Subject: Pneumatic rotary table with turn-over fork

Hello,

We run plate-handling lines in our own plants and pay for every repair and stoppage. We need a pneumatic rotary table, axis horizontal, with a fork that takes a flat plate, turns it over and lets it be drawn out. We would buy 2,000 a year at up to 400 euros each.

Plates are 58 to 63 mm wide, 120 mm long, 2 to 3.5 mm thick, up to 0.2 kg and sometimes oily. We change widths about weekly. Plates arrive within 1 mm of line. Pusher and puller each give 25 N, and the puller needs 5 mm of plate standing out. A plate must not slip under a 4 N pull. The outfeed track lies 65 mm above the infeed, give or take 3 mm.

We want 180 degrees in 0.4 s at 0.5 MPa, each end trimmable by 2 degrees, without a knock. Air is dry and unoiled, 0.2 to 1 MPa, through M5 fittings. Some tables will carry our older tools instead. These need 1.8 N m at 1 MPa, load the face with 78 N sideways or inward, and use eight M5 threads on a 32 mm circle round a 20 H9 recess.

The unit mounts by two holes 60 mm apart astride the axis, for M6 from above or M8 from below. Its fixed part must fit 105 x 90 mm, its turning part a 120 mm circle, and the whole 270 mm from the mounting face. Limit: 1.6 kg. It must accept our 4 mm round magnetic switches and bring a 2 mm optical fibre to the fork. Our fitters should replace whatever takes the stopping blows with hand tools, fork in place.

We assume you have the usual machining, sheet-metal and welding shops, and suppliers of castings, forgings, extrusions, plastics, rubber, springs, gears, heat treatment and coatings.

Regards,
Line Engineering

## Design

### What the line asks of the swing

The older tools set the torque: 1.8 N m at 1 MPa. The fork needs far less. I estimate 0.0012 kg m² for fork and plate. A half turn in 0.4 s at steady acceleration and braking takes 0.0012 x 79 = 0.09 N m. The fork's own imbalance takes an estimated 0.04 N m, and the plate 2 N x 33 mm = 0.07 N m.

The tracks are 65 mm apart, so the plate cannot lie on the axis. Its grooves go 32.5 mm to one side, and a half turn carries it to the other level.

### Choosing the layout

| Question | Chosen | Alternative and why it loses |
|---|---|---|
| Drive | two opposed racks on one pinion | A vane in a 30 mm bore, 21 mm long round a 12 mm hub, gives the torque, but needs a special straight-edged seal. Pistons use stock O-rings, which are cheaper to repair. One larger rack would push the pinion sideways; two cancel. |
| Stops | arm on the table, two hydraulic absorbers | Stopping the racks has only 0.7 mm of travel for the same 7.2 degrees. 0.25 J over that is about 350 N through the teeth. |
| Width setting | fingers slid by hand | A driven gripper needs air across the turning joint for a weekly job. |
| Holding | sprung lever opened by the plate | An air clamp needs the same turning joint and another valve. |

### Two pistons and a pinion

The pinion has 14 teeth of module 0.8, so its pitch radius is 5.6 mm and a half turn takes 17.6 mm of rack. Two 15 mm bores at 1 MPa give 2 x 177 N x 5.6 mm = 1.98 N m. With an estimated 9 N of seal friction per piston and 3 % in mesh and wear rings, 1.82 N m is left. Bores of 14 mm would give 1.72 N m before any friction, so they fail. At 0.5 MPa there is 0.89 N m before mesh losses. At 0.2 MPa about 0.29 N m still turns the fork.

Rack teeth are narrowest at their tips, 5.7 mm. With a cautious form factor of 0.3, 177 / (5.7 x 0.8 x 0.3) = 129 MPa, about half the yield of 303 stainless.

The mounting holes settle the bore spacing. Below 21.8 mm, a 15 mm bore would cut into a 6.8 mm hole. I use 23.5 mm, which leaves a 0.85 mm wall.

A 6804 bearing under the table and a 688 at the foot stand 27 mm apart between centres. 78 N sideways at the face puts 78 x 40.5 / 27 = 117 N on the large one and 39 N on the small one, both light loads. Table and retainer stand 0.2 mm clear of pinion and body, so their screws clamp the large bearing's rings. A 6 mm hole through pinion, table and adapter passes the fibre.

### Air to both ends, and a speed limit

Each port feeds the near end of its own bore and, through a 3 mm passage in the body, the far end of the other. The end cover crosses the two paths behind a plate. All hoses therefore stay at one end.

A fixed 0.4 mm throttle in each port guards against a speed controller left open. About 6.2 cm³ must leave per half turn. Choked flow carries 198 m/s x 0.126 mm² x 0.8 = 20 cm³/s, so the turn takes about 0.31 s once the pressure has built up.

### Stopping without a knock

At an even speed over that 0.31 s turn the fork brings 0.5 x 0.0012 x 10² = 0.06 J. I allow for twice that speed at the end, which is 0.25 J. Air thrust adds 45 N x 5 mm = 0.23 J. The total, 0.48 J, is half of the absorber's 0.98 J.

The absorbers stand 40 mm from the axis. Screwing one 2.1 mm in or out moves its end of the swing by 3 degrees. They come out backwards once the lock nut is off, with the fork in place.

### Rails, width and the sprung clamp

The rails stand 58 mm apart at the widest and 50 mm at the narrowest. Their grooves are 3.5 mm deep, so the floors stand 65 to 57 mm apart. The grooves are 4 mm high. Over the last 25 mm they flare by 1.5 mm below and 3 mm above, and deepen by 2 mm, which leads in a plate 1 mm off line.

The plate stops at the lever's heel, 81.5 mm from the table face. Its far end lies at 201.5 mm and the rails end at 195 mm, so 6.5 mm stands out for the puller.

The spring pulls with an estimated 21 to 24 N when a plate is in. Its lever is 17.5 mm and the pad's is 24.5 mm, so the pad presses with at least 21 x 17.5 / 24.5 = 15 N. At an oily friction of 0.15, two faces hold 4.5 N. The pivot lies below the plate, so friction opens the clamp on the way in and tightens it on the way out.

### Materials and processes at 2,000 a year

| Pieces | Material | Process and what it asks |
|---|---|---|
| Body | 6063-T6 | extruded with bores, passages and switch grooves in one constant section; milled, fine-bored, hard anodised |
| Port and end covers | A380 | die cast with draft and even walls; machined, painted |
| Pistons | stainless 303 | turned, milled, teeth cut |
| Pinion | 42CrMo4 | turned, teeth cut, hardened, ground |
| Table, bearing retainer | 6061-T6 | turned, then milled or drilled |
| Stop arm | 42CrMo4 | milled, hardened, nickel plated |
| Absorber holder, adapter, carrier, fingers, centre block, lever | 6061-T6 | milled, anodised |
| Rails, pad, anvil | C45 | milled, chromed against rubbing |
| Front plate | S235 | milled, nickel plated |
| Passage plate; side bracket | 5052; S355 | laser cut; the bracket also bent |
| Gaskets, passage seal | NBR | die cut from sheet |
| Wear rings | acetal | moulded, split |
| Spring posts; spring | 11SMnPb30; spring steel | turned; coiled |

The price favours the extrusion and the castings, because they form most of the air paths without drilling. The low-load fork pieces stay simple millings. The mass limit keeps the fork in aluminium: the adapter alone, 38.6 cm³ as a block, would gain about 200 g in steel.

Bearings, absorbers, 11 x 2 O-rings, magnets, pins and the dry pivot bush are bought.

### Building and repairing it

1. Press in the small bearing. Slide in the greased pistons, each against a depth gauge.
2. Lower the pinion with its large bearing into both racks; add retainer and table.
3. Close both ends, then fit holder, arm and absorbers.
4. Bolt on the adapter, then the carrier with the finished clamp, then fingers, front plate and side bracket.

A piston cannot pass the pinion, so new seals mean a bench strip. The fork hangs over the M6 holes; with it fitted, mount the unit by M8 from below.

### Check against the brief

| Target | Verdict |
|---|---|
| 1.8 N m at 1 MPa | 1.82 by calculation; to be tested, as the margin rests on seal friction; if it falls short, the bores or the pinion must grow |
| 78 N on the face | met: 117 N sideways or 78 N inward on the 6804, rated over 2 kN static; 39 N on the 688, rated over 0.5 kN |
| 180 degrees, trim 2 | met, 3 at each end |
| 0.4 s at 0.5 MPa; no knock | to be tested, as the build-up of pressure adds to the 0.31 s. If it is too slow, the throttles must be widened and the stopping energy worked out again. For the older tools it isn't shown: I need their inertia from the buyer |
| Plate width and thickness, 1 mm misalignment | met: floors 57 to 65 mm apart, grooves 4 mm high, mouth at least 1.5 mm wider each way |
| 5 mm for the puller | met, 6.5 |
| Tracks 65 ± 3 mm | met; plate centres move 65.5 to 67 |
| 25 N push and pull | missed for very rough plates, which could need up to 29 N; about 20 N is expected for a dry plate, to be tested. A spring weakened to suit would hold an oily plate with only 4.5 x 25 / 29 = 3.9 N, so before the clamp is released I ask the buyer: how rough do the plates get, and could pusher and puller give 30 N for those? If not, a clamp whose grip depends less on roughness has to be worked out; the model doesn't have it yet |
| 4 N hold when oily | 4.5 by calculation; to be tested. If it slips, the clamp must be reworked, since a stronger spring needs more push |
| Fixed part 105 x 90 | met, 92 x 81 at the widest absorber setting |
| 120 mm circle | met, 108 |
| 270 mm deep | met, 242; 249 with a plate |
| 1.6 kg | met, about 1.4 |
| Mounting, tool face, M5 air | met: 6.8 mm holes 60 mm apart, tapped M8 below; eight M5 on 32 mm round 20 H9; two M5 ports, and grease for life, so unoiled air will do |
| Switches, fibre | met: 4.3 mm grooves, 6 mm hole and a 2.2 mm slot in the side bracket |
| Absorber change | met with a 10 mm spanner and a screwdriver; the arm comes off outward by its two M4 screws |
| 400 euros | open until all pieces are costed; served by the extruded body, cast covers, stock seals and hand-set fingers |

Weak spots:

- There is no brake, so the fork can drift when air is lost. This stays open: can the line bear that? If the buyer says no, the table needs a lock, which isn't in the model yet.
- The arm closes on its absorber with 45 N and needs the line's guard. Hands go in there for the weekly width change, so the fitting instructions make a lock on that guard a condition of use. A request to open it first shuts off and vents the air, the lock lets go only once the air is out, and the air stays off while the guard is open. It then has to come back slowly, through a soft-start valve, because the speed controllers cannot hold the first swing while the bores are empty. The line has to fit this lock and valve; the table carries no part of them, and the buyer has yet to agree. The throttles slow the venting, so its time is to be measured, with the speed controllers at their slowest, before any table is released.
- Only 0.5 mm separates the arm's threads from the nearest tool threads in the table. Its strength has to be worked out before release; if it is too weak, the arm's screws must become M3, which leaves 1 mm; their heads have no room to move apart.
- The anvil is chromed but not hardened, which suits its load of under 20 N.

design.py (build123d, millimetres) builds the pieces and their assembly, and ends with product, the parts list, where each made piece names the folder of its shop programs. Its other words: bodies: what moves as one, the first standing still; joins: how the copies of a body hold; joints: a tree, each at 0 in the pose drawn; after: joints that move first; holds_by: the pair that keeps a setting, or hand, or load; flexible: thin and springy; stops: copies that meet at the end of a range; couples: gears, screws, belts and cables; followers: pushed along until they touch; springs: their two ends; order: each copy with the way it comes from, and how far; show: about six seconds of the product at work; stands: false if it is held, hung or bolted down; mounted: what a wall, door or bench holds; comes_out: pulls right out; yearly: how many are made in a year; spec: the ratings, loads, sizes and flows of such a product; drives: what moves each axis; tools: tool points with their payload. Part 1 of 2:

FILE: design.py
"""Pneumatic rotary table, size 10, 180 degrees, with external shock absorbers and a turn-over fork."""
import math
from functools import cache

from build123d import *


# ---- Screws and fits
PITCH = {2.5: 0.45, 3: 0.5, 4: 0.7, 5: 0.8, 8: 1.25}
TAP_DRILL = {2.5: 2.05, 3: 2.5, 4: 3.3, 5: 4.2, 8: 6.8}
CLEAR = {2.5: 2.9, 3: 3.4, 4: 4.3, 5: 5.5}
HEAD_D = {2.5: 4.5, 3: 5.5, 4: 7, 5: 8.5}
KEY = {2.5: 2, 3: 2.5, 4: 3, 5: 4}
CBORE = {2.5: 5, 4: 7.6, 5: 10}
CBORE_DEPTH = 5.4  # sinks an M5 head
TAP_RUN = 1.7  # pitches drilled beyond a thread
LEAD_IN = 0.4
SLIP, PIN_PRESS = 0.03, 0.02
PRESS, PUSH = 0.01, 0.01  # each bearing has one ring pressed (M7, k5) and one that pushes in by hand (H6, g6)
DOWEL_D, DOWEL_L, DOWEL_DEPTH = 3, 8, 5
PIN_SLOT_W, PIN_SLOT_RUN, PIN_SLOT_DEPTH = 3.02, 2, 3.5  # 3 H9 locating slots
RECESS_ROOM, HARD_COAT_ROOM = 0.03, 0.02  # recesses and slots are H9 once anodised; the body's hard coat takes more room
WASHER = {3: (3.2, 6, 0.5), 5: (5.3, 10, 1)}  # bore, outside, thickness
SPRING_WASHER = {3: (3.1, 5.9, 0.7), 5: (5.1, 9.2, 1.3)}
THICK_WASHER = (5.2, 12, 2.5)
SIDES = (1, -1)


def ring_of(radius, count, start, z):
    """Points evenly spaced about the Z axis."""
    turns = [math.radians(start + 360 * k / count) for k in range(count)]
    return [(radius * math.cos(t), radius * math.sin(t), z) for t in turns]


# ---- Body. X runs to the port end, Y away from the absorbers, Z from the base to the table.
BODY_L, BODY_W, BODY_H, BODY_EDGE = 73, 50, 34, 0.5
BORE_D, BORE_Z = 15, 15.5
BORE_Y = 11.75  # leaves a wall beside the mounting holes
BORES = [(s * BORE_Y, BORE_Z) for s in SIDES]
MOUTH_LEAD, MOUTH_ANGLE = 0.3, 30  # lead-in for the piston seals
# A shallow double cone sinks the edge of the pinion's window 0.3 under each bore, so that a seal passes it untouched
RELIEF_R, RELIEF_SHIFT, RELIEF_L, RELIEF_ANGLE = 8, 0.9, 11, 8
RELIEFS = [(0, s * (BORE_Y - RELIEF_SHIFT), BORE_Z) for s in SIDES]
PORT_Y, PORT_Z, PORT_DEPTH, THROTTLE_D = 17.25, 27.8, 5.5, 0.4  # M5 x 0.8 air ports, each with a fixed throttle in its floor
PASSAGE_D, PASSAGE_Y = 3, 18.5  # air to the far end
PASSAGES = [(s * PASSAGE_Y, PORT_Z) for s in SIDES]
GROOVE_Y, GROOVE_ZS, GROOVE_D, GROOVE_MOUTH = 22.5, (9, 22), 4.3, 3.4  # C-slots for 4 mm magnetic switches
FLUTE_DEPTH = 0.8
FLUTES = [(1, 28.5, 6.4), (1, BORE_Z, 6.2), (-1, BORE_Z, 6.2)]  # side, height, width
COVER_SCREWS = [(s * y, z) for y, z in ((8.5, 30), (17, 4)) for s in SIDES]
COVER_THREAD = 8.5
MOUNT_X, MOUNT_CBORE, MOUNT_CBORE_DEPTH, MOUNT_THREAD = 30, 11, 6.5, 12  # M6 bolts from above or M8 from below
MOUNTS_TOP = [(s * MOUNT_X, 0, BODY_H) for s in SIDES]
MOUNTS_BASE = [(s * MOUNT_X, 0, 0) for s in SIDES]
TOP_HOLE_Y, TOP_THREAD = 13.5, 8
TOP_HOLES = [(s * MOUNT_X, t * TOP_HOLE_Y, BODY_H) for s in SIDES for t in SIDES]
TOP_SLOT, BASE_SLOT = (27, 225), (19, 180)  # inner radius, angle
BASE_RECESS_D, BASE_RECESS_DEPTH = 15, 3  # 15 H9
SHAFT_WAY_D, FLOOR_T = 9, 0.8  # the recess's floor covers the small bearing, clear of its inner ring
SMALL_BORE, SMALL_D, SMALL_W, SMALL_Z = 8, 16, 5, 4  # bearing 688
LARGE_BORE, LARGE_D, LARGE_W, LARGE_Z = 20, 32, 7, 30  # bearing 6804
SMALL_SHOULDER_D, LARGE_SHOULDER_D, PINION_ROOM_D, COLLAR_ROOM_Z = 14, 29, 16.5, 28

# ---- Covers and seals. X runs across the body, Y up from its base, Z out from its end.
COVER_T, COVER_INSET, COVER_CORNER, COVER_EDGE, NOTCH_W = 9.5, 0.15, 0.8, 0.3, 4.5
DRAFT_OUT, DRAFT_IN = 1.5, 3
HEAD_POCKET_W, HEAD_POCKET_DEPTH, HEAD_POCKET_R = 8, 4.4, 0.5
BADGE_W, BADGE_H, BADGE_Y, BADGE_DEPTH = 13, 5, 4.2, 0.5
SIDE_PORT_Z, SIDE_PORT_BACK, SIDE_PORT_THREAD, SIDE_PORT_DEPTH = 28.5, 4.5, 4.6, 6.3
SIDE_SEAT_D, SIDE_SEAT_Y = 8, 24.55  # spot face for the plug's washer
SIDE_PORTS = [(s * SIDE_SEAT_Y, SIDE_PORT_Z, COVER_T - SIDE_PORT_BACK) for s in SIDES]
END_PORTS = [(s * PORT_Y, PORT_Z, COVER_T) for s in SIDES]
PLUG_AF, PLUG_HEAD, PLUG_WASHER_D, PLUG_WASHER_T, PLUG_L = 7, 3.1, 7.8, 0.7, 3.2
GASKET_T, GASKET_FITTED, GASKET_PLAY = 1.5, 1.2, 0.3  # squeezed by a fifth in a recess of the body, which it fills to 85 %
GASKET_R, BEAD_W, GASKET_TIE, GASKET_TIE_ROOM = 9.3, 1.5, 2.5, 4.6
EAR_Y, EAR_R, NECK_END, NECK_W = 17.6, 4.2, (9, BORE_Z), 6.4
EARS = [(s * EAR_Y, PORT_Z) for s in SIDES]
NECK_ENDS = [(s * NECK_END[0], NECK_END[1]) for s in SIDES]
PLATE_T, PLATE_NECK_W = 1.5, 7.6  # clamped between the body's end and a seat in the end cover
CHANNEL_W, CHANNEL_DEPTH = 2.2, 1.3
FEEDS = [[port[:2], end] for port, end in zip(END_PORTS, NECK_ENDS)]  # each port to its own bore
# Each passage crosses to the other bore inside its own loop of the passage seal; a rib backs the two loops
LOOP_W, LOOP_GROOVE_W, RIB_W, LOOP_TIE_ROOM = 6.3, 6.6, 1.6, 2.3
UPPER_END = (-6.5, 18.3)
LOWER_X, LOWER_Y = (v - LOOP_GROOVE_W - RIB_W for v in UPPER_END)
CROSSOVERS = [[EARS[0], (11, UPPER_END[1]), UPPER_END],
              [EARS[1], (LOWER_X, 23.6), (LOWER_X, 13.5), (-11.3, LOWER_Y), (9.5, LOWER_Y)]]
LOOP_TIE = [(5, LOWER_Y), (5, UPPER_END[1])]
CORE_DEPTH, CORE_W, CORE_ROOT_R, CHAMBER_D = 5, 3, 0.6, 13  # coring that evens the walls
CORES = [[(-10.5, 3.2), (10.5, 3.2)], [(-3.2, 25), (3.2, 25)], [(0, 25), (0, 30.8)]]
BRIDGE_CORES = [[(0, 8.5), (0, 12.2)], [(0, 18.8), (0, 25)]]  # either side of the gasket's tie

# ---- Rack pistons. Z runs along the piston from the middle of its rack; the teeth point to +X.
MODULE, TEETH, SHIFT, PRESSURE_ANGLE, BACKLASH = 0.8, 14, 0.3, 20, 0.04
PITCH_R = MODULE * TEETH / 2
TIP_R, ROOT_R = PITCH_R + MODULE * (1 + SHIFT), PITCH_R - MODULE * (1.25 - SHIFT)
RACK_LINE, RACK_PITCH, RACK_GAPS, RACK_HALF = BORE_Y - PITCH_R - SHIFT * MODULE, math.pi * MODULE, 11, 15
PISTON_D, PISTON_HALF, STUB_D, STUB_L = 14.6, 23, 4, 3.6
WEAR_D, WEAR_Z, WEAR_W, WEAR_ROOT, WEAR_PLAY, WEAR_SLIT = 14.9, 17.2, 2.5, 13, 0.2, 1
SEAL_Z, SEAL_W, SEAL_ROOT, SEAL_BORE, SEAL_CORD = 20.6, 2.4, 11.6, 11, 2  # gland for a sliding air seal: 13 % squeeze on the stretched ring, 10 % on the loaded rack's side
GAUGE_SLOT_L, GAUGE_SLOT_W, GAUGE_SLOT_DEPTH = 8, 3, 2  # takes the blade of the gauge that clocks and places the rack
MAGNET_D, MAGNET_T, PUSH_NUT_D, PUSH_NUT_T = 12, 2, 10, 0.3

# ---- Pinion and table, at their heights above the base, and retainer, from the body's top
SHAFT_BORE, END_FLOAT = 6, 0.3  # the large bearing alone locates the pinion, whose foot slides in the small one
PINION_FOOT, TEETH_Z, NECK_D, COLLAR_D, COLLAR_Z, PINION_TOP = 3.6, (10, 20.3), 8.4, 22.5, 28.5, 34.5
NECK_BLEND, FOOT_SHOULDER_D, TOOTH_LEAD = 0.5, 9.2, 1.2  # the teeth start with a cone that leads them into both racks
# Table and retainer stand clear of pinion and body, so that their screws clamp both rings of the large bearing at any width.
RING_NIP = 0.2  # in all four pieces the step from the ring's shoulder to this gap is held to 0.03 either way
HUB_FOOT = PINION_TOP + RING_NIP
TIMING_PIN_D, TIMING_PIN_L, TIMING_PIN_AT = 2.5, 6, (7.3, 0, PINION_TOP)
TIMING_HOLE = (*TIMING_PIN_AT[:2], HUB_FOOT)
HUB_SCREW_R, HUB_SEAT_Z, HUB_POCKET_D, HUB_SHOULDER_D = 6, 40.3, 17.4, 23
HUB_SCREWS, HUB_THREADS = ring_of(HUB_SCREW_R, 6, 30, HUB_SEAT_Z), ring_of(HUB_SCREW_R, 6, 30, PINION_TOP)
RETAINER_D, RETAINER_T, INDEX_D = 46, 4.5, 1
RETAINER_SCREW_R, RETAINER_SINK = 19.5, 2.7  # the retainer clamps the outer ring
RETAINER_SEAT = LARGE_Z + LARGE_W - BODY_H
RETAINER_HOLES, RETAINER_THREADS = ring_of(RETAINER_SCREW_R, 4, 45, RETAINER_T), ring_of(RETAINER_SCREW_R, 4, 45, BODY_H)
INDEX_MARKS = ring_of(RETAINER_D / 2 + 0.2, 4, 0, RETAINER_T)
TABLE_D, TABLE_T, TABLE_FACE, TABLE_EDGE = 45, 8, 47, 0.5
TABLE_Z = TABLE_FACE - TABLE_T
RECESS_D, RECESS_DEPTH, BOLT_R, TABLE_SLOT = 20, 4, 16, (15, 202.5)  # tool face: 20 H9, 8 x M5 on 32
TABLE_HOLES = ring_of(BOLT_R, 8, 0, TABLE_FACE)
ARM_SEATS = (0, -90)  # the second takes another arm for a swing of 90 degrees

# ---- Stop arm, holder and absorbers
ARM_ROOT, ARM_TIP, ARM_W, ARM_NOSE_R, ARM_BLEND, ARM_EDGE = 19.5, 44.3, 15.6, 10, 6, 0.4
ARM_TOP, ARM_LOW, ARM_SLOPE, ARM_PLAY = 46.5, 35.5, (34, 37.5), 0.2
ARM_SCREW_Y, ARM_SCREW_Z, ARM_SINK, ARM_THREAD = 5, 42, 5, 6.5  # the thread's depth
ARM_HOLES = [(ARM_TIP, s * ARM_SCREW_Y, ARM_SCREW_Z) for s in SIDES]
SEAT_HOLES = [(ARM_ROOT, s * ARM_SCREW_Y, ARM_SCREW_Z) for s in SIDES]
HOLDER_L, HOLDER_H = BODY_L + 2 * COVER_T, 12.5
HOLDER_BACK, HOLDER_FRONT, HOLDER_STEP, HOLDER_RELIEF_R = -33.5, -19.5, -18, 23.2
LUG_R, LUG_H, LUG_ROOT_X, LUG_BLEND = 4, 6, 21.8, 1.8
ABSORBER_X, ABSORBER_Z, ABSORBER_M, ABSORBER_PITCH = 40, 5.5, 8, 1  # M8 x 1
ABSORBER_HOLES = [(s * ABSORBER_X, HOLDER_BACK, ABSORBER_Z) for s in SIDES]
ABSORBER_L, ABSORBER_END_D, ABSORBER_NOSE, ABSORBER_TAIL = 40.8, 6.8, 2.4, 5.2
ABSORBER_SEAMS, SEAM_W = (1, ABSORBER_L - 2.6), 0.3  # where the rod guide and the tail plug meet the tube
ROD_D, ROD_L, ROD_STROKE = 2.8, 16, 5
NUT_AF, NUT_T = 10, 4

# ---- Fork. Z runs out from the table face, X along the stop arm, Y to the carrier's top.
ADAPTER_W, ADAPTER_H, ADAPTER_T = 60, 46, 14
SPIGOT_L, HOSE_HOLE_D = 3, 6
ADAPTER_HOLES = ring_of(BOLT_R, 4, 0, ADAPTER_T)
ADAPTER_DOWEL = ring_of(TABLE_SLOT[0] + PIN_SLOT_RUN / 2, 1, TABLE_SLOT[1], 0)
FORK_THREAD = 12.5  # M5 threads in the fork
CARRIER_L, CARRIER_TOP, CARRIER_LOW, CARRIER_SCREW_X = 60, 30, 10, 24
CARRIER_HOLES = [(s * CARRIER_SCREW_X, CARRIER_TOP, ADAPTER_T / 2) for s in SIDES]
CARRIER_THREADS = [(x, ADAPTER_H / 2, z) for x, _, z in CARRIER_HOLES]
WING_X, WING_Z, WING_CHAMFER, WING_LOW, WING_TOP = 40, 32.5, 4, 13, 23.5
WING_POCKET_X, WING_POCKET_Z, WING_POCKET_R = 23, 34.5, 2.2
OBLONG_L, OBLONG_W, FRONT_ROW_Z, BLOCK_SCREW_X = 26, 9.6, 53.5, 6
BLOCK_SCREWS = [(s * BLOCK_SCREW_X, WING_TOP, FRONT_ROW_Z) for s in SIDES]
FINGER_IN, FINGER_OUT, FINGER_BACK, FINGER_TIP, BEAM_TOP, BEAM_LOW = 29, 39, 35, 145, -11, -26
FINGER_X, FINGER_SCREW_ZS = (FINGER_IN + FINGER_OUT) / 2, (41, FRONT_ROW_Z)
FINGER_TRAVEL, FINGER_BOSS_X = 4, 23
FRONT_W, FRONT_H, FRONT_T, FRONT_CHAMFER = 75, 25.5, 5, 2
FRONT_UPPER, FRONT_LOWER = (20, 19), (28, 5)
RAIL_BACK, RAIL_TIP, RAIL_LOW, RAIL_CHAMFER = 110, 195, -37, 1
TRACK, TRACK_MOUTH, TRACK_DEPTH, MOUTH_DEPTH, FLARE_L = (-34.5, -30.5), (-36, -27.5), 3.5, 5.5, 25
RAIL_SCREW_X, RAIL_SCREW_ZS, RAIL_SINK, RAIL_THREAD = (FINGER_IN + TRACK_DEPTH + FINGER_OUT) / 2, (115, 140), 3, 9  # behind the groove
RAIL_PIN_ZS = (120, 135)
BRACKET_T, BRACKET_R, BRACKET_CHAMFER = 2, 2, 2.5
BRACKET_Z, BRACKET_Y, TONGUE_LOW, TONGUE_Z, TONGUE_X = (0.8, 12.3), (-23, 2.5), -3.5, 25, 45.5
FORK_SLOT_W, FORK_SLOT_L = 2.2, 5
BRACKET_HOLES, BRACKET_THREAD = [(ADAPTER_W / 2, y, 6.5) for y in (-9.5, -17.5)], 8  # the thread's depth

# ---- Work clamp, in the fork's axes. The spring draws the lever's tail forward, and the pad pinches the work on the anvil.
BLOCK_BACK, BLOCK_FRONT, BLOCK_STEP = 46, 68, -0.5
BLOCK_W, BLOCK_LOW, BLOCK_ROOF, BLOCK_THREAD, LEVER_PLAY = 28, -41.5, -3, 11, 0.2
# The pivot lies below the work, so friction opens the clamp as the work goes in and tightens it on the way out
PIVOT_Y, PIVOT_Z, PIVOT_D, BUSH_D, BUSH_L, CLAMP_LIFT = -36, 63, 4, 5.5, 10, 8
LEVER_W, LEVER_TOP, LEVER_TIP, LEVER_LIP, LEVER_HEEL = 12, -16, 102.5, -20.2, 81.5
LEVER_HUB, LEVER_NECK, LEVER_CHAMFER, LEVER_BLEND, TAIL_LOW, TAIL_END = 4.5, 65, 3, 3.2, -9, 25
LEVER_LOW, LEVER_BACK = PIVOT_Y - LEVER_HUB, PIVOT_Z - LEVER_HUB
REBATE_X, REBATE_ZS, REBATE_R, REBATE_DEPTH = -2, (72, 83), 2.2, 0.5
PAD_TOP, PAD_FRONT, PAD_PLAY, PAD_WAIST, PAD_RAMP, PAD_BEVEL, PAD_CHAMFER = -19, 100.5, 0.3, -29.3, (6, 3.9), 30, 1.2
PAD_LOW, PAD_NOSE_Z, PAD_HEEL_RISE = -33.8, 87.5, 1  # the sole is crowned, so that its nose presses behind the work's edge
PAD_SCREW_Z, PAD_SPOT_D, PAD_SPOT, PAD_THREAD = 91.5, 10.4, 1.4, 8.8  # the thread's depth
ANVIL_T, ANVIL_BLEND, JAW_ZS, JAW_LEAD, JAW_LEAD_ANGLE, BOSS_TOP = 4, 5.5, (82.5, 100), 1, 30, -28  # the jaw is level with the grooves' floor
BOSS_FRONT = PIVOT_Z - LEVER_HUB / math.cos(math.radians(CLAMP_LIFT)) - (BOSS_TOP - PIVOT_Y) * math.tan(math.radians(CLAMP_LIFT))  # ends the lift
ANVIL_HOLES, ANVIL_THREAD = [(s * 10, BLOCK_LOW, 56) for s in SIDES], 7.5
POST_D, POST_NECK_D, POST_NECK_L, POST_CAP = 4, 2, 2, 1.5
POST_M, POST_STUD, POST_THREAD = 3, 6, 7
POST_HEX, POST_RELIEF = (5, 3), (2.3, 1.5)  # across, long
SPRING_Y, LEVER_POST_Z = (TAIL_LOW + BOSS_TOP) / 2, 29
FIXED_POST_Z = 52.5
SPRING_D, SPRING_WIRE, SPRING_COILS, SPRING_FREE = 4.5, 0.7, 17, 20
SPRING_L = FIXED_POST_Z - LEVER_POST_Z + POST_NECK_D + 2 * SPRING_WIRE

# ---- Pose
SWING, END_SETTING = 180, 3  # each absorber screws in or out to move its end of the swing
SWING_POSE = 8.8
AXIS_HEIGHT = ARM_NOSE_R + ABSORBER_L

UP, DOWN = (Align.CENTER, Align.CENTER, Align.MIN), (Align.CENTER, Align.CENTER, Align.MAX)
X, Y, Z = Vector(1, 0, 0), Vector(0, 1, 0), Vector(0, 0, 1)


# ---- Features
def facing(point, way):
    """A place at the point whose Z looks along the way."""
    return Plane(origin=point, z_dir=way).location


def on(points, way=Z):
    return Locations(*[facing(point, way) for point in points])


def bore(d, depth, lead_in=0):
    Cylinder(d / 2, depth, align=DOWN, mode=Mode.SUBTRACT)
    if lead_in:
        Cone(d / 2, d / 2 + lead_in, lead_in, align=DOWN, mode=Mode.SUBTRACT)


def tapped(m, depth):
    bore(m, depth)
    bore(TAP_DRILL[m], depth + TAP_RUN * PITCH[m])


def reamed(d, depth):
    """A blind dowel hole with its pilot."""
    bore(d, depth, 0.3)
    bore(round(d - 0.2, 1), depth + 0.6)


def taper(r, length, angle):
    """A conical hollow that narrows from the radius r."""
    Cone(r - length * math.tan(math.radians(angle)), r, length, align=DOWN, mode=Mode.SUBTRACT)


def block(xs, ys, zs, mode=Mode.ADD):
    with Locations((min(xs), min(ys), min(zs))):
        Box(*(max(v) - min(v) for v in (xs, ys, zs)), align=Align.MIN, mode=mode)


def outline(points, plane=Plane.XY):
    with BuildSketch(plane) as sketch:
        with BuildLine():
            Polyline(*points, close=True)
        make_face()
    return sketch.sketch


def turned(points):
    """Revolves a half section of (radius, height) points about Z."""
    revolve(outline(points, Plane.XZ), Axis.Z)


def channels(paths, width, z=0):
    """Round-ended tracks along lines of points."""
    with BuildSketch(Plane.XY.offset(z)) as sketch:
        for path in paths:
            for a, b in zip(path, path[1:]):
                SlotCenterPoint((Vector(a) + Vector(b)) / 2, b, width)
    return sketch.sketch


def pin_slot_line(slot):
    return [ring_of(slot[0] + run, 1, slot[1], 0)[0][:2] for run in (0, PIN_SLOT_RUN)]


def setting_slot(x):
    """Centres of a slot that lets a finger's screw move inward from x."""
    return x, x - FINGER_TRAVEL


# ---- Rotary unit
def body_section(bore_d=BORE_D):
    with BuildSketch() as section:
        Rectangle(BODY_W, BODY_H, align=(Align.CENTER, Align.MIN))
        chamfer(section.vertices(), BODY_EDGE)
        for side in SIDES:
            with Locations(*[(side * GROOVE_Y, z) for z in GROOVE_ZS]):
                Circle(GROOVE_D / 2, mode=Mode.SUBTRACT)
            with Locations(*[(side * BODY_W / 2, z) for z in GROOVE_ZS]):
                Rectangle(BODY_W - 2 * GROOVE_Y, GROOVE_MOUTH, mode=Mode.SUBTRACT)
        for side, z, width in FLUTES:
            with Locations((side * (BODY_W - FLUTE_DEPTH) / 2, z)):
                Trapezoid(width, FLUTE_DEPTH, 60, rotation=side * 90, mode=Mode.SUBTRACT)
        with Locations(*BORES):
            Circle(bore_d / 2, mode=Mode.SUBTRACT)
        with Locations(*PASSAGES):
            Circle(PASSAGE_D / 2, mode=Mode.SUBTRACT)
    return section.sketch


def port_outline(bridge, neck, grow=0):
    """Both bores with a bridge between them, and an ear round each passage."""
    with BuildSketch() as sketch:
        with Locations(*BORES):
            Circle(GASKET_R + grow)
        with Locations((0, BORE_Z)):
            Rectangle(2 * BORE_Y, bridge)
        with Locations(*EARS):
            Circle(EAR_R + grow)
        add(channels(zip(EARS, NECK_ENDS), neck + 2 * grow))
    return sketch.sketch


def plate_outline(grow=0):
    return port_outline(2 * (GASKET_R + grow), PLATE_NECK_W, grow)


def make_body():
    with BuildPart() as body:
        extrude(Plane.YZ * body_section(), BODY_L / 2, both=True)
        for side in SIDES:
            with on([(side * BODY_L / 2, *p) for p in COVER_SCREWS], side * X):
                tapped(4, COVER_THREAD)
            recess = Plane.YZ.offset(side * BODY_L / 2) * port_outline(GASKET_TIE_ROOM, NECK_W, GASKET_PLAY)
            extrude(recess, GASKET_FITTED, dir=-side * X, mode=Mode.SUBTRACT)
            with on([(side * (BODY_L / 2 - GASKET_FITTED), *p) for p in BORES], side * X):
                taper(BORE_D / 2 + MOUTH_LEAD, 1, MOUTH_ANGLE)
            with on(RELIEFS, side * X):
                taper(RELIEF_R, RELIEF_L, RELIEF_ANGLE)
        with on([(0, 0, BODY_H)]):
            bore(LARGE_D + PUSH, BODY_H - LARGE_Z, LEAD_IN)
            bore(LARGE_SHOULDER_D, BODY_H - COLLAR_ROOM_Z)
            bore(PINION_ROOM_D, BODY_H - SMALL_Z - SMALL_W)
            bore(SMALL_D - PRESS, BODY_H - SMALL_Z)
            bore(SMALL_SHOULDER_D, BODY_H - BASE_RECESS_DEPTH - FLOOR_T)
            bore(SHAFT_WAY_D, BODY_H)
        with on(RETAINER_THREADS):
            tapped(2.5, TOP_THREAD)
        with on(TOP_HOLES):
            tapped(5, TOP_THREAD)
        with on(MOUNTS_TOP):
            bore(MOUNT_CBORE, MOUNT_CBORE_DEPTH)
            bore(TAP_DRILL[8], BODY_H)
        with on(MOUNTS_BASE, -Z):
            bore(8, MOUNT_THREAD)
        with on([(0, 0, 0)], -Z):
            bore(BASE_RECESS_D + RECESS_ROOM + HARD_COAT_ROOM, BASE_RECESS_DEPTH, LEAD_IN)
        extrude(channels([pin_slot_line(TOP_SLOT)], PIN_SLOT_W + HARD_COAT_ROOM, BODY_H), -PIN_SLOT_DEPTH, mode=Mode.SUBTRACT)
        extrude(channels([pin_slot_line(BASE_SLOT)], PIN_SLOT_W + HARD_COAT_ROOM), PIN_SLOT_DEPTH, mode=Mode.SUBTRACT)
    return body.part


def cored(sketches, depth):
    """Drafted pockets with round roots in a cover's inner face."""
    for sketch in sketches:
        core = extrude(sketch, depth, taper=DRAFT_IN, mode=Mode.PRIVATE).solid()
        add(core.fillet(CORE_ROOT_R, core.faces().sort_by(Axis.Z)[-1].edges()), mode=Mode.SUBTRACT)


def cover_casting(ports, stock=0):
    """Either cover without its drilled holes; stock is left on the joint face."""
    with BuildPart() as cover:
        with BuildSketch(Plane.XY.offset(-stock)):
            with Locations((0, BODY_H / 2)):
                RectangleRounded(BODY_W - 2 * COVER_INSET, BODY_H - 2 * COVER_INSET, COVER_CORNER)
            add(channels([[(s * GROOVE_Y, z), (s * BODY_W, z)] for s in SIDES for z in GROOVE_ZS], NOTCH_W), mode=Mode.SUBTRACT)
        extrude(amount=COVER_T + stock, taper=DRAFT_OUT)
        chamfer(cover.faces().sort_by(Axis.Z)[-1].edges(), COVER_EDGE)
        pockets = [[(x, y), (x, y + math.copysign(HEAD_POCKET_W, y - BORE_Z))] for x, y in COVER_SCREWS]
        for seat in channels(pockets, HEAD_POCKET_W, COVER_T - HEAD_POCKET_DEPTH).faces():
            core = extrude(seat, HEAD_POCKET_DEPTH, taper=-DRAFT_IN, mode=Mode.PRIVATE).solid()
            add(core.fillet(HEAD_POCKET_R, core.faces().sort_by(Axis.Z)[0].edges()), mode=Mode.SUBTRACT)
        with BuildSketch(Plane.XY.offset(COVER_T)), Locations((0, BADGE_Y)):
            RectangleRounded(BADGE_W, BADGE_H, COVER_CORNER)
        extrude(amount=-BADGE_DEPTH, mode=Mode.SUBTRACT)
        cored([channels([line], CORE_W, -stock) for line in CORES], CORE_DEPTH + stock)
        if ports:
            with BuildSketch(Plane.XY.offset(-stock), mode=Mode.PRIVATE) as chambers, Locations(*BORES):
                Circle(CHAMBER_D / 2)
            cored([*chambers.sketch.faces(), *channels(BRIDGE_CORES, CORE_W, -stock).faces()], CORE_DEPTH + stock)
            cored([channels([line], CHANNEL_W, -stock) for line in FEEDS], CHANNEL_DEPTH + stock)
        else:
            extrude(Pos(0, 0, -stock) * plate_outline(GASKET_PLAY), PLATE_T + stock, taper=DRAFT_IN, mode=Mode.SUBTRACT)
            extrude(channels(CROSSOVERS, LOOP_GROOVE_W, PLATE_T), GASKET_FITTED, mode=Mode.SUBTRACT)
            extrude(channels([LOOP_TIE], LOOP_TIE_ROOM, PLATE_T), GASKET_FITTED, mode=Mode.SUBTRACT)
            extrude(channels(CROSSOVERS, CHANNEL_W, PLATE_T + GASKET_FITTED), CHANNEL_DEPTH, mode=Mode.SUBTRACT)
    return cover.part


def make_port_cover():
    with BuildPart() as cover:
        add(cover_casting(ports=True))
        with Locations(*COVER_SCREWS):
            Hole(CLEAR[4] / 2)
        with on(END_PORTS):
            tapped(5, PORT_DEPTH)
            bore(5, LEAD_IN, LEAD_IN)
            bore(THROTTLE_D, COVER_T)
        for side, port in zip(SIDES, SIDE_PORTS):
            with on([port], side * X):
                Cylinder(SIDE_SEAT_D / 2, 1, align=UP, mode=Mode.SUBTRACT)
                bore(5, SIDE_PORT_THREAD)
                bore(TAP_DRILL[5], SIDE_PORT_DEPTH)
    return cover.part


def make_end_cover():
    with BuildPart() as cover:
        add(cover_casting(ports=False))
        with Locations(*COVER_SCREWS):
            Hole(CLEAR[4] / 2)
    return cover.part


def make_gasket():
    with BuildPart() as gasket:
        extrude(port_outline(GASKET_TIE, NECK_W), GASKET_T)
        with Locations(*BORES):
            Hole(GASKET_R - BEAD_W)
        with Locations(*EARS):
            Hole(EAR_R - BEAD_W)
    return gasket.part


def make_passage_plate():
    with BuildPart() as plate:
        extrude(plate_outline(), PLATE_T)
        with Locations(*[path[end] for path in CROSSOVERS for end in (0, -1)]):
            Hole(CHANNEL_W / 2)
    return plate.part


def make_passage_seal():
    with BuildPart() as seal:
        extrude(channels(CROSSOVERS, LOOP_W), GASKET_T)
        extrude(channels([LOOP_TIE], BEAD_W), GASKET_T)
        extrude(channels(CROSSOVERS, LOOP_W - 2 * BEAD_W), GASKET_T, mode=Mode.SUBTRACT)
    return seal.part


PISTON_GROOVES = [(s * z, w, root) for s in SIDES for z, w, root in ((SEAL_Z, SEAL_W, SEAL_ROOT), (WEAR_Z, WEAR_W, WEAR_ROOT))]


def make_piston():
    with BuildPart() as piston:
        Cylinder(PISTON_D / 2, 2 * PISTON_HALF)
        chamfer(piston.edges().filter_by(GeomType.CIRCLE), LEAD_IN)
        with Locations((0, 0, PISTON_HALF)):
            Cylinder(STUB_D / 2, STUB_L, align=UP)
        chamfer(piston.edges().sort_by(Axis.Z)[-1], LEAD_IN)
        with BuildSketch(Plane.XZ):
            for z, width, root in PISTON_GROOVES:
                with Locations((root / 2, z)):
                    Rectangle(PISTON_D / 2, width, align=(Align.MIN, Align.CENTER))
        revolve(axis=Axis.Z, mode=Mode.SUBTRACT)
        block((RACK_LINE + MODULE, PISTON_D), (-PISTON_D, PISTON_D), (-RACK_HALF, RACK_HALF), Mode.SUBTRACT)
        mouth = RACK_PITCH / 2 + BACKLASH + 2 * MODULE * math.tan(math.radians(PRESSURE_ANGLE))
        with BuildSketch(Plane.XZ), Locations((RACK_LINE - MODULE / 8, 0)), GridLocations(0, RACK_PITCH, 1, RACK_GAPS):
            Trapezoid(mouth, 2.25 * MODULE, 90 - PRESSURE_ANGLE, rotation=90)
        extrude(amount=PISTON_D, both=True, mode=Mode.SUBTRACT)
        with BuildSketch(Plane.XY.offset(-PISTON_HALF)):
            SlotOverall(GAUGE_SLOT_L, GAUGE_SLOT_W, rotation=90)
        extrude(amount=GAUGE_SLOT_DEPTH, mode=Mode.SUBTRACT)
    return piston.part


def make_wear_ring():
    with BuildPart() as ring:
        Cylinder(WEAR_D / 2, WEAR_W - WEAR_PLAY)
        Hole(WEAR_ROOT / 2)
        block((0, BORE_D), (-WEAR_SLIT / 2, WEAR_SLIT / 2), (-WEAR_W, WEAR_W), Mode.SUBTRACT)
    return ring.part


def pinion_section():
    """Involute teeth, the first on +X."""
    alpha = math.radians(PRESSURE_ANGLE)
    base_r = PITCH_R * math.cos(alpha)
    half_tooth = (RACK_PITCH / 2 + 2 * SHIFT * MODULE * math.tan(alpha) - BACKLASH) / (2 * PITCH_R)

    def flank(radius, tooth, side):
        roll = math.acos(min(1, base_r / radius))
        turn = math.tau * tooth / TEETH + side * (half_tooth + math.tan(alpha) - alpha - math.tan(roll) + roll)
        return radius * math.cos(turn), radius * math.sin(turn)

    radii = [base_r + (TIP_R - base_r) * k / 4 for k in range(5)]
    with BuildSketch(Plane.XY.offset(TEETH_Z[0])) as section:
        with BuildLine():
            for tooth in range(TEETH):
                for side in SIDES:
                    Line(flank(ROOT_R, tooth, side), flank(base_r, tooth, side))
                    Spline(*[flank(r, tooth, side) for r in radii])
                RadiusArc(flank(TIP_R, tooth, -1), flank(TIP_R, tooth, 1), -TIP_R)
                RadiusArc(flank(ROOT_R, tooth, 1), flank(ROOT_R, tooth + 1, -1), -ROOT_R)
        make_face()
    return section.sketch


def pinion_profile(stock=0):
    """The shaft from foot to head, with grinding stock on both journals."""
    foot, head, shoulder_z = (SMALL_BORE - PUSH) / 2 + stock, (LARGE_BORE + PRESS / 2) / 2 + stock, SMALL_Z + SMALL_W + END_FLOAT
    return [(foot - LEAD_IN - stock, PINION_FOOT), (foot, PINION_FOOT + LEAD_IN + stock), (foot, shoulder_z),
            (FOOT_SHOULDER_D / 2, shoulder_z), (FOOT_SHOULDER_D / 2, TEETH_Z[1]), (NECK_D / 2, TEETH_Z[1]),
            (NECK_D / 2, COLLAR_Z), (COLLAR_D / 2, COLLAR_Z), (COLLAR_D / 2, LARGE_Z),
            (head, LARGE_Z), (head, PINION_TOP - LEAD_IN - stock), (head - LEAD_IN - stock, PINION_TOP)]


def make_pinion():
    with BuildPart() as pinion:
        turned([(0, PINION_FOOT), *pinion_profile(), (0, PINION_TOP)])
        fillet(pinion.edges().sort_by_distance((0, NECK_D / 2, COLLAR_Z))[0], NECK_BLEND)
        extrude(pinion_section(), TEETH_Z[1] - TEETH_Z[0], dir=Z)
        root, tip = Vector(FOOT_SHOULDER_D / 2, TEETH_Z[0]), Vector(TIP_R, TEETH_Z[0] + TOOTH_LEAD)
        beyond = 2 * tip - root
        revolve(outline([root, (beyond.X, root.Y), beyond], Plane.XZ), Axis.Z, mode=Mode.SUBTRACT)
        with on([(0, 0, PINION_TOP)]):
            bore(SHAFT_BORE, PINION_TOP)
        with on(HUB_THREADS):
            bore(2.5, PINION_TOP - COLLAR_Z)
        with on([TIMING_PIN_AT]):
            reamed(TIMING_PIN_D - PIN_PRESS, TIMING_PIN_L / 2)
    return pinion.part


def make_bearing_retainer():
    with BuildPart() as retainer:
        with Locations((0, 0, RING_NIP)):
            Cylinder(RETAINER_D / 2, RETAINER_T - RING_NIP, align=UP)
        chamfer(retainer.edges().filter_by(GeomType.CIRCLE), LEAD_IN)
        Hole(LARGE_SHOULDER_D / 2)
        with on([(0, 0, RING_NIP)], -Z):
            bore(LARGE_D + SLIP, RETAINER_SEAT - RING_NIP, LEAD_IN)
        with on(RETAINER_HOLES):
            CounterBoreHole(CLEAR[2.5] / 2, CBORE[2.5] / 2, RETAINER_SINK)
        with on(INDEX_MARKS):
            bore(INDEX_D, RETAINER_T)
    return retainer.part


def table_profile():
    """The outside, from the pilot in the bearing to the face."""
    pilot, rim, shoulder_z = (LARGE_BORE - SLIP) / 2, TABLE_D / 2, LARGE_Z + LARGE_W
    return [(pilot - LEAD_IN, HUB_FOOT), (pilot, HUB_FOOT + LEAD_IN), (pilot, shoulder_z), (HUB_SHOULDER_D / 2, shoulder_z),
            (HUB_SHOULDER_D / 2, TABLE_Z), (rim - TABLE_EDGE, TABLE_Z), (rim, TABLE_Z + TABLE_EDGE),
            (rim, TABLE_FACE - TABLE_EDGE), (rim - TABLE_EDGE, TABLE_FACE)]


def make_table():
    with BuildPart() as table:
        turned([(SHAFT_BORE / 2, HUB_FOOT), *table_profile(), (SHAFT_BORE / 2, TABLE_FACE)])
        with on([(0, 0, TABLE_FACE)]):
            bore(RECESS_D + RECESS_ROOM, RECESS_DEPTH, LEAD_IN)
            bore(HUB_POCKET_D, TABLE_FACE - HUB_SEAT_Z)
        with on(HUB_SCREWS):
            bore(CLEAR[2.5], HUB_SEAT_Z - HUB_FOOT)
        with on(TABLE_HOLES):
            bore(5, TABLE_T)
        with on([TIMING_HOLE], -Z):
            reamed(TIMING_PIN_D + SLIP, TIMING_PIN_L / 2 + END_FLOAT)
        extrude(channels([pin_slot_line(TABLE_SLOT)], PIN_SLOT_W, TABLE_FACE), -PIN_SLOT_DEPTH, mode=Mode.SUBTRACT)
        with Locations(*[Rot(0, 0, angle) for angle in ARM_SEATS]):
            block((ARM_ROOT, TABLE_D), (-ARM_W / 2, ARM_W / 2), (TABLE_Z, TABLE_FACE), Mode.SUBTRACT)
            with on(SEAT_HOLES, X):
                tapped(4, ARM_THREAD)
    return table.part


def make_stop_arm():
    half = (ARM_W - ARM_PLAY) / 2
    with BuildPart() as arm:
        with BuildSketch(Plane.XY.offset(ARM_LOW)) as plan:
            with Locations((ABSORBER_X, 0)):
                Circle(ARM_NOSE_R)
                Rectangle(ABSORBER_X - ARM_ROOT, 2 * half, align=(Align.MAX, Align.CENTER))
            with Locations((ARM_TIP, 0)):
                Rectangle(ARM_NOSE_R, 2 * ARM_NOSE_R, align=(Align.MIN, Align.CENTER), mode=Mode.SUBTRACT)
            fillet(plan.vertices().group_by(Axis.X)[1], ARM_BLEND)
            fillet(plan.vertices().group_by(Axis.X)[-1], 0.6)
        extrude(amount=ARM_TOP - ARM_LOW)
        chamfer(arm.edges().filter_by(Plane.XY), ARM_EDGE)
        relief = [(ARM_ROOT, ARM_LOW), (ARM_SLOPE[1], ARM_LOW), (ARM_SLOPE[0], TABLE_Z), (ARM_ROOT, TABLE_Z)]
        extrude(outline(relief, Plane.XZ), ARM_W, both=True, mode=Mode.SUBTRACT)  # clears the retainer
        with on(ARM_HOLES, X):
            CounterBoreHole(CLEAR[4] / 2, CBORE[4] / 2, ARM_SINK)
    return arm.part


def make_absorber_holder():
    with BuildPart() as holder:
        with BuildSketch() as plan:
            with Locations((0, HOLDER_BACK)):
                RectangleRounded(HOLDER_L, HOLDER_FRONT - HOLDER_BACK, BODY_EDGE, align=(Align.CENTER, Align.MIN))
            root = Vector(LUG_ROOT_X - MOUNT_X, HOLDER_FRONT + TOP_HOLE_Y)
            touch = (root.normalized() * LUG_R).rotate(Axis.Z, -math.degrees(math.acos(LUG_R / root.length)))
            for side in SIDES:
                with Locations((side * MOUNT_X, -TOP_HOLE_Y)):
                    Circle(LUG_R)
                    add(outline([(side * x, y) for x, y in ((root.X, root.Y), (LUG_R, root.Y), (LUG_R, 0), (touch.X, touch.Y))]))
            fillet([v for v in plan.vertices() if abs(v.Y - HOLDER_FRONT) < 0.01 and abs(v.X) < ABSORBER_X], LUG_BLEND)
            Circle(HOLDER_RELIEF_R, mode=Mode.SUBTRACT)
        extrude(amount=HOLDER_H)
        block((-ABSORBER_X, ABSORBER_X), (HOLDER_STEP, 0), (LUG_H, HOLDER_H), Mode.SUBTRACT)
        with Locations(*[(s * MOUNT_X, -TOP_HOLE_Y) for s in SIDES]):
            Hole(CLEAR[5] / 2)
        with on(ABSORBER_HOLES, -Y):
            bore(ABSORBER_M, HOLDER_FRONT - HOLDER_BACK)
    return holder.part


# ---- Fork
def make_adapter():
    with BuildPart() as adapter:
        Box(ADAPTER_W, ADAPTER_H, ADAPTER_T, align=UP)
        Cylinder((RECESS_D - SLIP) / 2, SPIGOT_L, align=DOWN)
        chamfer(adapter.edges().sort_by(Axis.Z)[0], LEAD_IN)
        Hole(HOSE_HOLE_D / 2)
        with on(ADAPTER_HOLES):
            CounterBoreHole(CLEAR[5] / 2, CBORE[5] / 2, CBORE_DEPTH)
        with on(ADAPTER_DOWEL, -Z):
            reamed(DOWEL_D - PIN_PRESS, DOWEL_DEPTH)
        with on(CARRIER_THREADS, Y):
            tapped(5, FORK_THREAD)
        with on(BRACKET_HOLES, X):
            tapped(3, BRACKET_THREAD)
    return adapter.part


def make_carrier():
    half = [(ADAPTER_W / 2, 0), (ADAPTER_W / 2, WING_Z), (WING_X - WING_CHAMFER, WING_Z), (WING_X, WING_Z + WING_CHAMFER), (WING_X, CARRIER_L)]
    top = Plane.XZ.offset(-CARRIER_TOP)
    with BuildPart() as carrier:
        extrude(outline(half + [(-x, z) for x, z in half[::-1]], top), CARRIER_TOP - CARRIER_LOW, dir=-Y)
        block((-WING_X, WING_X), (0, ADAPTER_H / 2), (0, ADAPTER_T), Mode.SUBTRACT)  # rebate on the adapter
        block((-WING_X, WING_X), (0, WING_LOW), (WING_Z, CARRIER_L), Mode.SUBTRACT)  # way for the fingers
        with BuildSketch(top):
            with Locations(*[(s * (WING_POCKET_X + WING_X / 2), WING_POCKET_Z + WING_X / 2) for s in SIDES]):
                RectangleRounded(WING_X, WING_X, WING_POCKET_R)
            with Locations((0, FRONT_ROW_Z)):
                SlotOverall(OBLONG_L, OBLONG_W)
        extrude(amount=CARRIER_TOP - WING_TOP, mode=Mode.SUBTRACT)
        slots = [[(s * x, z) for x in setting_slot(FINGER_X)] for s in SIDES for z in FINGER_SCREW_ZS]
        extrude(top * channels(slots, CLEAR[5]), CARRIER_TOP, mode=Mode.SUBTRACT)
        with on(BLOCK_SCREWS, Y):
            bore(CLEAR[5], WING_TOP)
        with on(CARRIER_HOLES, Y):
            CounterBoreHole(CLEAR[5] / 2, CBORE[5] / 2, CBORE_DEPTH)
        with on([(s * FRONT_UPPER[0], FRONT_UPPER[1], CARRIER_L) for s in SIDES]):
            tapped(5, FORK_THREAD)
    return carrier.part


def make_finger(side=1):
    shape = [(WING_LOW, FINGER_BACK), (WING_LOW, CARRIER_L), (BEAM_TOP, CARRIER_L), (BEAM_TOP, FINGER_TIP), (BEAM_LOW, FINGER_TIP), (BEAM_LOW, FINGER_BACK)]
    with BuildPart() as finger:
        extrude(outline(shape, Plane.YZ.offset(FINGER_IN)), FINGER_OUT - FINGER_IN, dir=X)
        block((FINGER_BOSS_X, FINGER_IN), (0, WING_LOW), (FINGER_BACK, CARRIER_L))
        with on([(FINGER_X, WING_LOW, z) for z in FINGER_SCREW_ZS], Y):
            tapped(5, FORK_THREAD)
        with on([(*FRONT_LOWER, CARRIER_L)]):
            tapped(5, FORK_THREAD)
        with on([(RAIL_SCREW_X, BEAM_LOW, z) for z in RAIL_SCREW_ZS], -Y):
            tapped(2.5, RAIL_THREAD)
        with on([(RAIL_SCREW_X, BEAM_LOW, z) for z in RAIL_PIN_ZS], -Y):
            reamed(DOWEL_D - PIN_PRESS, DOWEL_DEPTH)
        if side < 0:
            mirror(about=Plane.YZ, mode=Mode.REPLACE)
    return finger.part


def make_near_finger():
    return make_finger(1)


def make_far_finger():
    return make_finger(-1)


def track_outline():
    """The groove for the work, flared at the tip, as (y, z) points."""
    walls = [[(y, RAIL_BACK), (y, RAIL_TIP - FLARE_L), (mouth, RAIL_TIP)] for y, mouth in zip(TRACK, TRACK_MOUTH)]
    return walls[1] + walls[0][::-1]


def track():
    """The groove's room, which also deepens toward the tip."""
    depths = [(0, RAIL_BACK), (TRACK_DEPTH, RAIL_BACK), (TRACK_DEPTH, RAIL_TIP - FLARE_L), (MOUTH_DEPTH, RAIL_TIP), (0, RAIL_TIP)]
    with BuildPart() as room:
        extrude(outline(track_outline(), Plane.YZ.offset(FINGER_IN)), MOUTH_DEPTH, dir=X)
        extrude(outline([(FINGER_IN + depth, z) for depth, z in depths], Plane.XZ), -RAIL_LOW, dir=-Y, mode=Mode.INTERSECT)
    return room.part


def make_rail(side=1):
    with BuildPart() as rail:
        block((FINGER_IN, FINGER_OUT), (RAIL_LOW, BEAM_LOW), (RAIL_BACK, RAIL_TIP))
        chamfer(rail.edges().filter_by(Axis.Y).group_by(Axis.X)[-1], RAIL_CHAMFER)
        add(track(), mode=Mode.SUBTRACT)
        with on([(RAIL_SCREW_X, RAIL_LOW, z) for z in RAIL_SCREW_ZS], -Y):
            CounterBoreHole(CLEAR[2.5] / 2, CBORE[2.5] / 2, RAIL_SINK)
        with on([(RAIL_SCREW_X, BEAM_LOW, z) for z in RAIL_PIN_ZS], Y):
            reamed(DOWEL_D + SLIP, PIN_SLOT_DEPTH)
        if side < 0:
            mirror(about=Plane.YZ, mode=Mode.REPLACE)
    return rail.part


def make_near_rail():
    return make_rail(1)


def make_far_rail():
    return make_rail(-1)


def make_front_plate():
    with BuildPart() as plate:
        with BuildSketch() as face:
            Rectangle(FRONT_W, FRONT_H, align=(Align.CENTER, Align.MIN))
            chamfer(face.vertices().group_by(Axis.Y)[-1], FRONT_CHAMFER)
            with Locations(*[(s * FRONT_UPPER[0], FRONT_UPPER[1]) for s in SIDES]):
                Circle(CLEAR[5] / 2, mode=Mode.SUBTRACT)
            add(channels([[(s * x, FRONT_LOWER[1]) for x in setting_slot(FRONT_LOWER[0])] for s in SIDES], CLEAR[5]), mode=Mode.SUBTRACT)
        extrude(amount=FRONT_T)
    return plate.part


def make_centre_block():
    half, slot = BLOCK_W / 2, (LEVER_W + LEVER_PLAY) / 2
    with BuildPart() as centre:
        block((-half, half), (BLOCK_LOW, WING_LOW), (BLOCK_BACK, BLOCK_FRONT))
        block((-half, half), (BLOCK_STEP, WING_LOW), (CARRIER_L, BLOCK_FRONT), Mode.SUBTRACT)  # squares it on the front plate
        block((-slot, slot), (BLOCK_LOW, BLOCK_ROOF), (BLOCK_BACK, BLOCK_FRONT), Mode.SUBTRACT)
        chamfer(centre.edges().filter_by(Axis.Z).group_by(Axis.Y)[0].sort_by(Axis.X)[1:3], LEAD_IN)
        with on([(x, WING_LOW, z) for x, _, z in BLOCK_SCREWS], Y):
            tapped(5, BLOCK_THREAD)
        with on([(half, PIVOT_Y, PIVOT_Z)], X):
            bore(PIVOT_D - PIN_PRESS, BLOCK_W, LEAD_IN)
        with on(ANVIL_HOLES, -Y):
            tapped(3, ANVIL_THREAD)
    return centre.part


def make_anvil():
    """The jaw under the pad. Its boss keys into the block's slot and carries the fixed post."""
    half, low = LEVER_W / 2, BLOCK_LOW - ANVIL_T
    lead = [(TRACK[0], JAW_ZS[1]), (TRACK[0] - JAW_LEAD, JAW_ZS[1]), (TRACK[0], JAW_ZS[1] - JAW_LEAD / math.tan(math.radians(JAW_LEAD_ANGLE)))]
    with BuildPart() as anvil:
        block((-BLOCK_W / 2, BLOCK_W / 2), (low, BLOCK_LOW), (BLOCK_BACK, BLOCK_FRONT))
        block((-half, half), (low, BLOCK_LOW), (BLOCK_FRONT, JAW_ZS[1]))
        fillet([anvil.edges().filter_by(Axis.Y).sort_by_distance((s * half, low, BLOCK_FRONT))[0] for s in SIDES], ANVIL_BLEND)
        block((-half, half), (BLOCK_LOW, BOSS_TOP), (BLOCK_BACK, BOSS_FRONT))
        block((-half, half), (BLOCK_LOW, TRACK[0]), JAW_ZS)
        extrude(outline(lead, Plane.YZ), half, both=True, mode=Mode.SUBTRACT)
        with on(ANVIL_HOLES, Y):
            bore(CLEAR[3], ANVIL_T)
        with on([(0, BOSS_TOP, FIXED_POST_Z)], Y):
            tapped(POST_M, POST_THREAD)
    return anvil.part

def make_clamp_lever():
    # With no work in the clamp, the tail rests on the block's roof.
    c = LEVER_CHAMFER
    shape = [(BLOCK_ROOF, TAIL_END), (BLOCK_ROOF, LEVER_NECK - c), (BLOCK_ROOF - c, LEVER_NECK),
             (LEVER_TOP, LEVER_NECK), (LEVER_TOP, LEVER_TIP), (LEVER_LIP, LEVER_TIP), (LEVER_LIP, PAD_FRONT), (PAD_TOP, PAD_FRONT),
             (PAD_TOP, LEVER_HEEL), (LEVER_LOW, LEVER_HEEL), (LEVER_LOW, LEVER_BACK + c), (LEVER_LOW + c, LEVER_BACK),
             (TAIL_LOW, LEVER_BACK), (TAIL_LOW, TAIL_END)]
    with BuildPart() as lever:
        extrude(outline(shape, Plane.YZ), LEVER_W / 2, both=True)
        fillet([lever.edges().sort_by_distance((0, *corner))[0] for corner in ((LEVER_TOP, LEVER_NECK), (TAIL_LOW, LEVER_BACK))], LEVER_BLEND)
        with BuildSketch(Plane.XZ.offset(-LEVER_TOP)), Locations((REBATE_X, REBATE_ZS[0])):
            RectangleRounded(LEVER_W, REBATE_ZS[1] - REBATE_ZS[0], REBATE_R, align=Align.MIN)
        extrude(amount=REBATE_DEPTH, mode=Mode.SUBTRACT)
        with on([(LEVER_W / 2, PIVOT_Y, PIVOT_Z)], X):
            bore(BUSH_D, LEVER_W, LEAD_IN)
        with on([(0, LEVER_TOP, PAD_SCREW_Z)], Y):
            CounterBoreHole(CLEAR[5] / 2, PAD_SPOT_D / 2, PAD_SPOT)
        with on([(0, TAIL_LOW, LEVER_POST_Z)], -Y):
            bore(POST_M, BLOCK_ROOF - TAIL_LOW)
    return lever.part


def make_clamp_pad():
    half, front = LEVER_W / 2, PAD_FRONT - PAD_PLAY
    sole = half - (PAD_WAIST - PAD_LOW) * math.tan(math.radians(PAD_BEVEL))
    section = [(half, PAD_TOP), (-half, PAD_TOP), (-half, PAD_WAIST), (-sole, PAD_LOW), (sole, PAD_LOW), (half, PAD_WAIST)]
    side = [(PAD_TOP, LEVER_HEEL), (PAD_TOP, front), (PAD_WAIST, front), (PAD_WAIST - PAD_RAMP[1], front - PAD_RAMP[0]),
            (PAD_LOW, PAD_NOSE_Z), (PAD_LOW + PAD_HEEL_RISE, LEVER_HEEL)]
    with BuildPart() as pad:
        extrude(outline(side, Plane.YZ), half, both=True)
        chamfer(pad.edges().filter_by(Axis.Y).group_by(Axis.Z)[0], PAD_CHAMFER)
        extrude(outline(section, Plane.XY.offset(LEVER_HEEL)), front - LEVER_HEEL, dir=Z, mode=Mode.INTERSECT)
        with on([(0, PAD_TOP, PAD_SCREW_Z)], Y):
            tapped(5, PAD_THREAD)
    return pad.part


def make_spring_post():
    """A post from hexagon bar, with a groove above the shoulder and a stud below."""
    (across_flats, hex_l), (relief_d, relief_l), reach = POST_HEX, POST_RELIEF, TAIL_LOW - SPRING_Y
    with BuildPart() as post:
        Cylinder(POST_D / 2, reach + POST_NECK_L / 2 + POST_CAP, align=UP)
        Cylinder(POST_M / 2, POST_STUD, align=DOWN)
        chamfer([post.edges().sort_by(Axis.Z)[end] for end in (0, -1)], LEAD_IN)
        with BuildSketch():
            RegularPolygon(across_flats / 2, 6, major_radius=False)
        extrude(amount=hex_l)
        with BuildSketch(Plane.XZ):
            with Locations((POST_NECK_D / 2, reach)):
                Rectangle(POST_D, POST_NECK_L, align=(Align.MIN, Align.CENTER))
            with Locations((relief_d / 2, 0)):
                Rectangle(POST_D, relief_l, align=(Align.MIN, Align.MAX))
        revolve(axis=Axis.Z, mode=Mode.SUBTRACT)
    return post.part


def make_clamp_spring():
    return ring(SPRING_D - 2 * SPRING_WIRE, SPRING_D, SPRING_L)


def bracket_foot(reach):
    """The flat on the adapter as (y, z) points, its tongue running out to the reach."""
    (low, top), (back, front), c = BRACKET_Y, BRACKET_Z, BRACKET_CHAMFER
    return [(TONGUE_LOW, reach), (TONGUE_LOW, front), (low + c, front), (low, front - c), (low, back + c), (low + c, back),
            (top - c, back), (top, back + c), (top, reach)]


def make_side_bracket():
    seat, outer_r = ADAPTER_W / 2, BRACKET_R + BRACKET_T
    with BuildPart() as bracket:
        extrude(outline(bracket_foot(TONGUE_Z - outer_r), Plane.YZ.offset(seat)), BRACKET_T, dir=X)
        revolve(bracket.faces().sort_by(Axis.Z)[-1], Axis((seat + outer_r, 0, TONGUE_Z - outer_r), Y), 90)
        extrude(bracket.faces().sort_by(Axis.X)[-1], TONGUE_X - seat - outer_r)
        slot = [(x, (TONGUE_LOW + BRACKET_Y[1]) / 2) for x in (TONGUE_X - FORK_SLOT_L, TONGUE_X)]
        extrude(channels([slot], FORK_SLOT_W, TONGUE_Z), -BRACKET_T, mode=Mode.SUBTRACT)
        with on(BRACKET_HOLES, -X):
            bore(CLEAR[3], BRACKET_T)
    return bracket.part


# ---- Bought parts
@cache
def ring(inside, outside, length, edge=0):
    with BuildPart() as part:
        Cylinder(outside / 2, length, align=UP)
        Hole(inside / 2)
        if edge:
            chamfer(part.edges().filter_by(GeomType.CIRCLE), edge)
    return part.part


@cache
def cap_screw(m, length, head=None, key=None, head_d=None):
    head = head or m
    with BuildPart() as screw:
        Cylinder((head_d or HEAD_D[m]) / 2, head, align=UP)
        Cylinder(m / 2, length, align=DOWN)
        chamfer([screw.edges().sort_by(Axis.Z)[end] for end in (0, -1)], m / 10)
        with BuildSketch(Plane.XY.offset(head)):
            RegularPolygon((key or KEY[m]) / 2, 6, major_radius=False)
        extrude(amount=-0.55 * head, mode=Mode.SUBTRACT)
    return screw.part


@cache
def spring_washer(m):
    with BuildPart() as washer:
        add(ring(*SPRING_WASHER[m]))
        block((0, m), (-0.2, 0.2), (0, m), Mode.SUBTRACT)
    return washer.part


@cache
def dowel(d, length):
    with BuildPart() as pin:
        Cylinder(d / 2, length, align=UP)
        chamfer(pin.edges().filter_by(GeomType.CIRCLE), d / 10)
    return pin.part


def bearing_rings(inside, outside, width):
    """The inner ring, and the outer ring with its balls and shields."""
    land = inside + 0.32 * (outside - inside)
    return ring(inside, land, width, 0.2), ring(land + 0.4, outside, width, 0.3)


def make_piston_seal():
    with BuildPart() as seal:
        Torus((SEAL_BORE + SEAL_CORD) / 2, SEAL_CORD / 2)
    return seal.part


def hexagon(across_flats, low, high):
    """A hexagon with both ends chamfered."""
    with BuildPart() as part:
        r = across_flats / 2
        turned([(0, low), (r - 0.1, low), (1.2 * r, low + r / 8), (1.2 * r, high - r / 8), (r - 0.1, high), (0, high)])
        with BuildSketch(Plane.XY.offset(low)):
            RegularPolygon(r, 6, major_radius=False)
        extrude(amount=high - low, mode=Mode.INTERSECT)
    return part.part


@cache
def make_lock_nut():
    with BuildPart() as nut:
        add(hexagon(NUT_AF, 0, NUT_T))
        Hole(ABSORBER_M / 2)
    return nut.part


@cache
def make_port_plug():
    with BuildPart() as plug:
        add(hexagon(PLUG_AF, PLUG_WASHER_T, PLUG_HEAD))
        Cylinder(PLUG_WASHER_D / 2, PLUG_WASHER_T, align=UP)
        Cylinder(5 / 2, PLUG_L, align=DOWN)
        with Locations((0, 0, PLUG_HEAD)), PolarLocations(0, 2, 45, 180):
            Box(4.6, 0.9, 3, mode=Mode.SUBTRACT)  # cross recess
        with Locations((0, 0, PLUG_HEAD)):
            Box(2 * PLUG_AF, 0.9, 1.6, rotation=(0, 0, 45), mode=Mode.SUBTRACT)  # driver slot
    return plug.part


@cache
def make_absorber():
    with BuildPart() as absorber:
        Cylinder(ABSORBER_END_D / 2, ABSORBER_L, align=DOWN)
        with Locations((0, 0, -ABSORBER_NOSE)):
            Cylinder(ABSORBER_M / 2, ABSORBER_L - ABSORBER_NOSE - ABSORBER_TAIL, align=DOWN)
        chamfer(absorber.edges().filter_by(GeomType.CIRCLE).group_by(SortBy.RADIUS)[-1], LEAD_IN)
        chamfer(absorber.edges().sort_by(Axis.Z)[0], LEAD_IN)
        with Locations(*[(0, 0, -z) for z in ABSORBER_SEAMS]):
            add(ring(ABSORBER_END_D - SEAM_W, ABSORBER_M, SEAM_W), mode=Mode.SUBTRACT)
        bore(ROD_D + 2 * SLIP, ROD_L)
        with Locations((0, 0, -ABSORBER_L)):
            Box(ABSORBER_M, 1.4, 2.8, mode=Mode.SUBTRACT)  # driver slot
    return absorber.part


# ---- Places
UNIT = Plane(origin=(TABLE_FACE, 0, AXIS_HEIGHT), x_dir=-Y, z_dir=-X).location
TURNED = UNIT * Rot(0, 0, SWING_POSE)
FORK = TURNED * Pos(0, 0, TABLE_FACE)
HALF_TURNS = [UNIT, UNIT * Rot(0, 0, 180)]
ENDS = [turn * Plane.YZ.offset(BODY_L / 2).location for turn in HALF_TURNS]
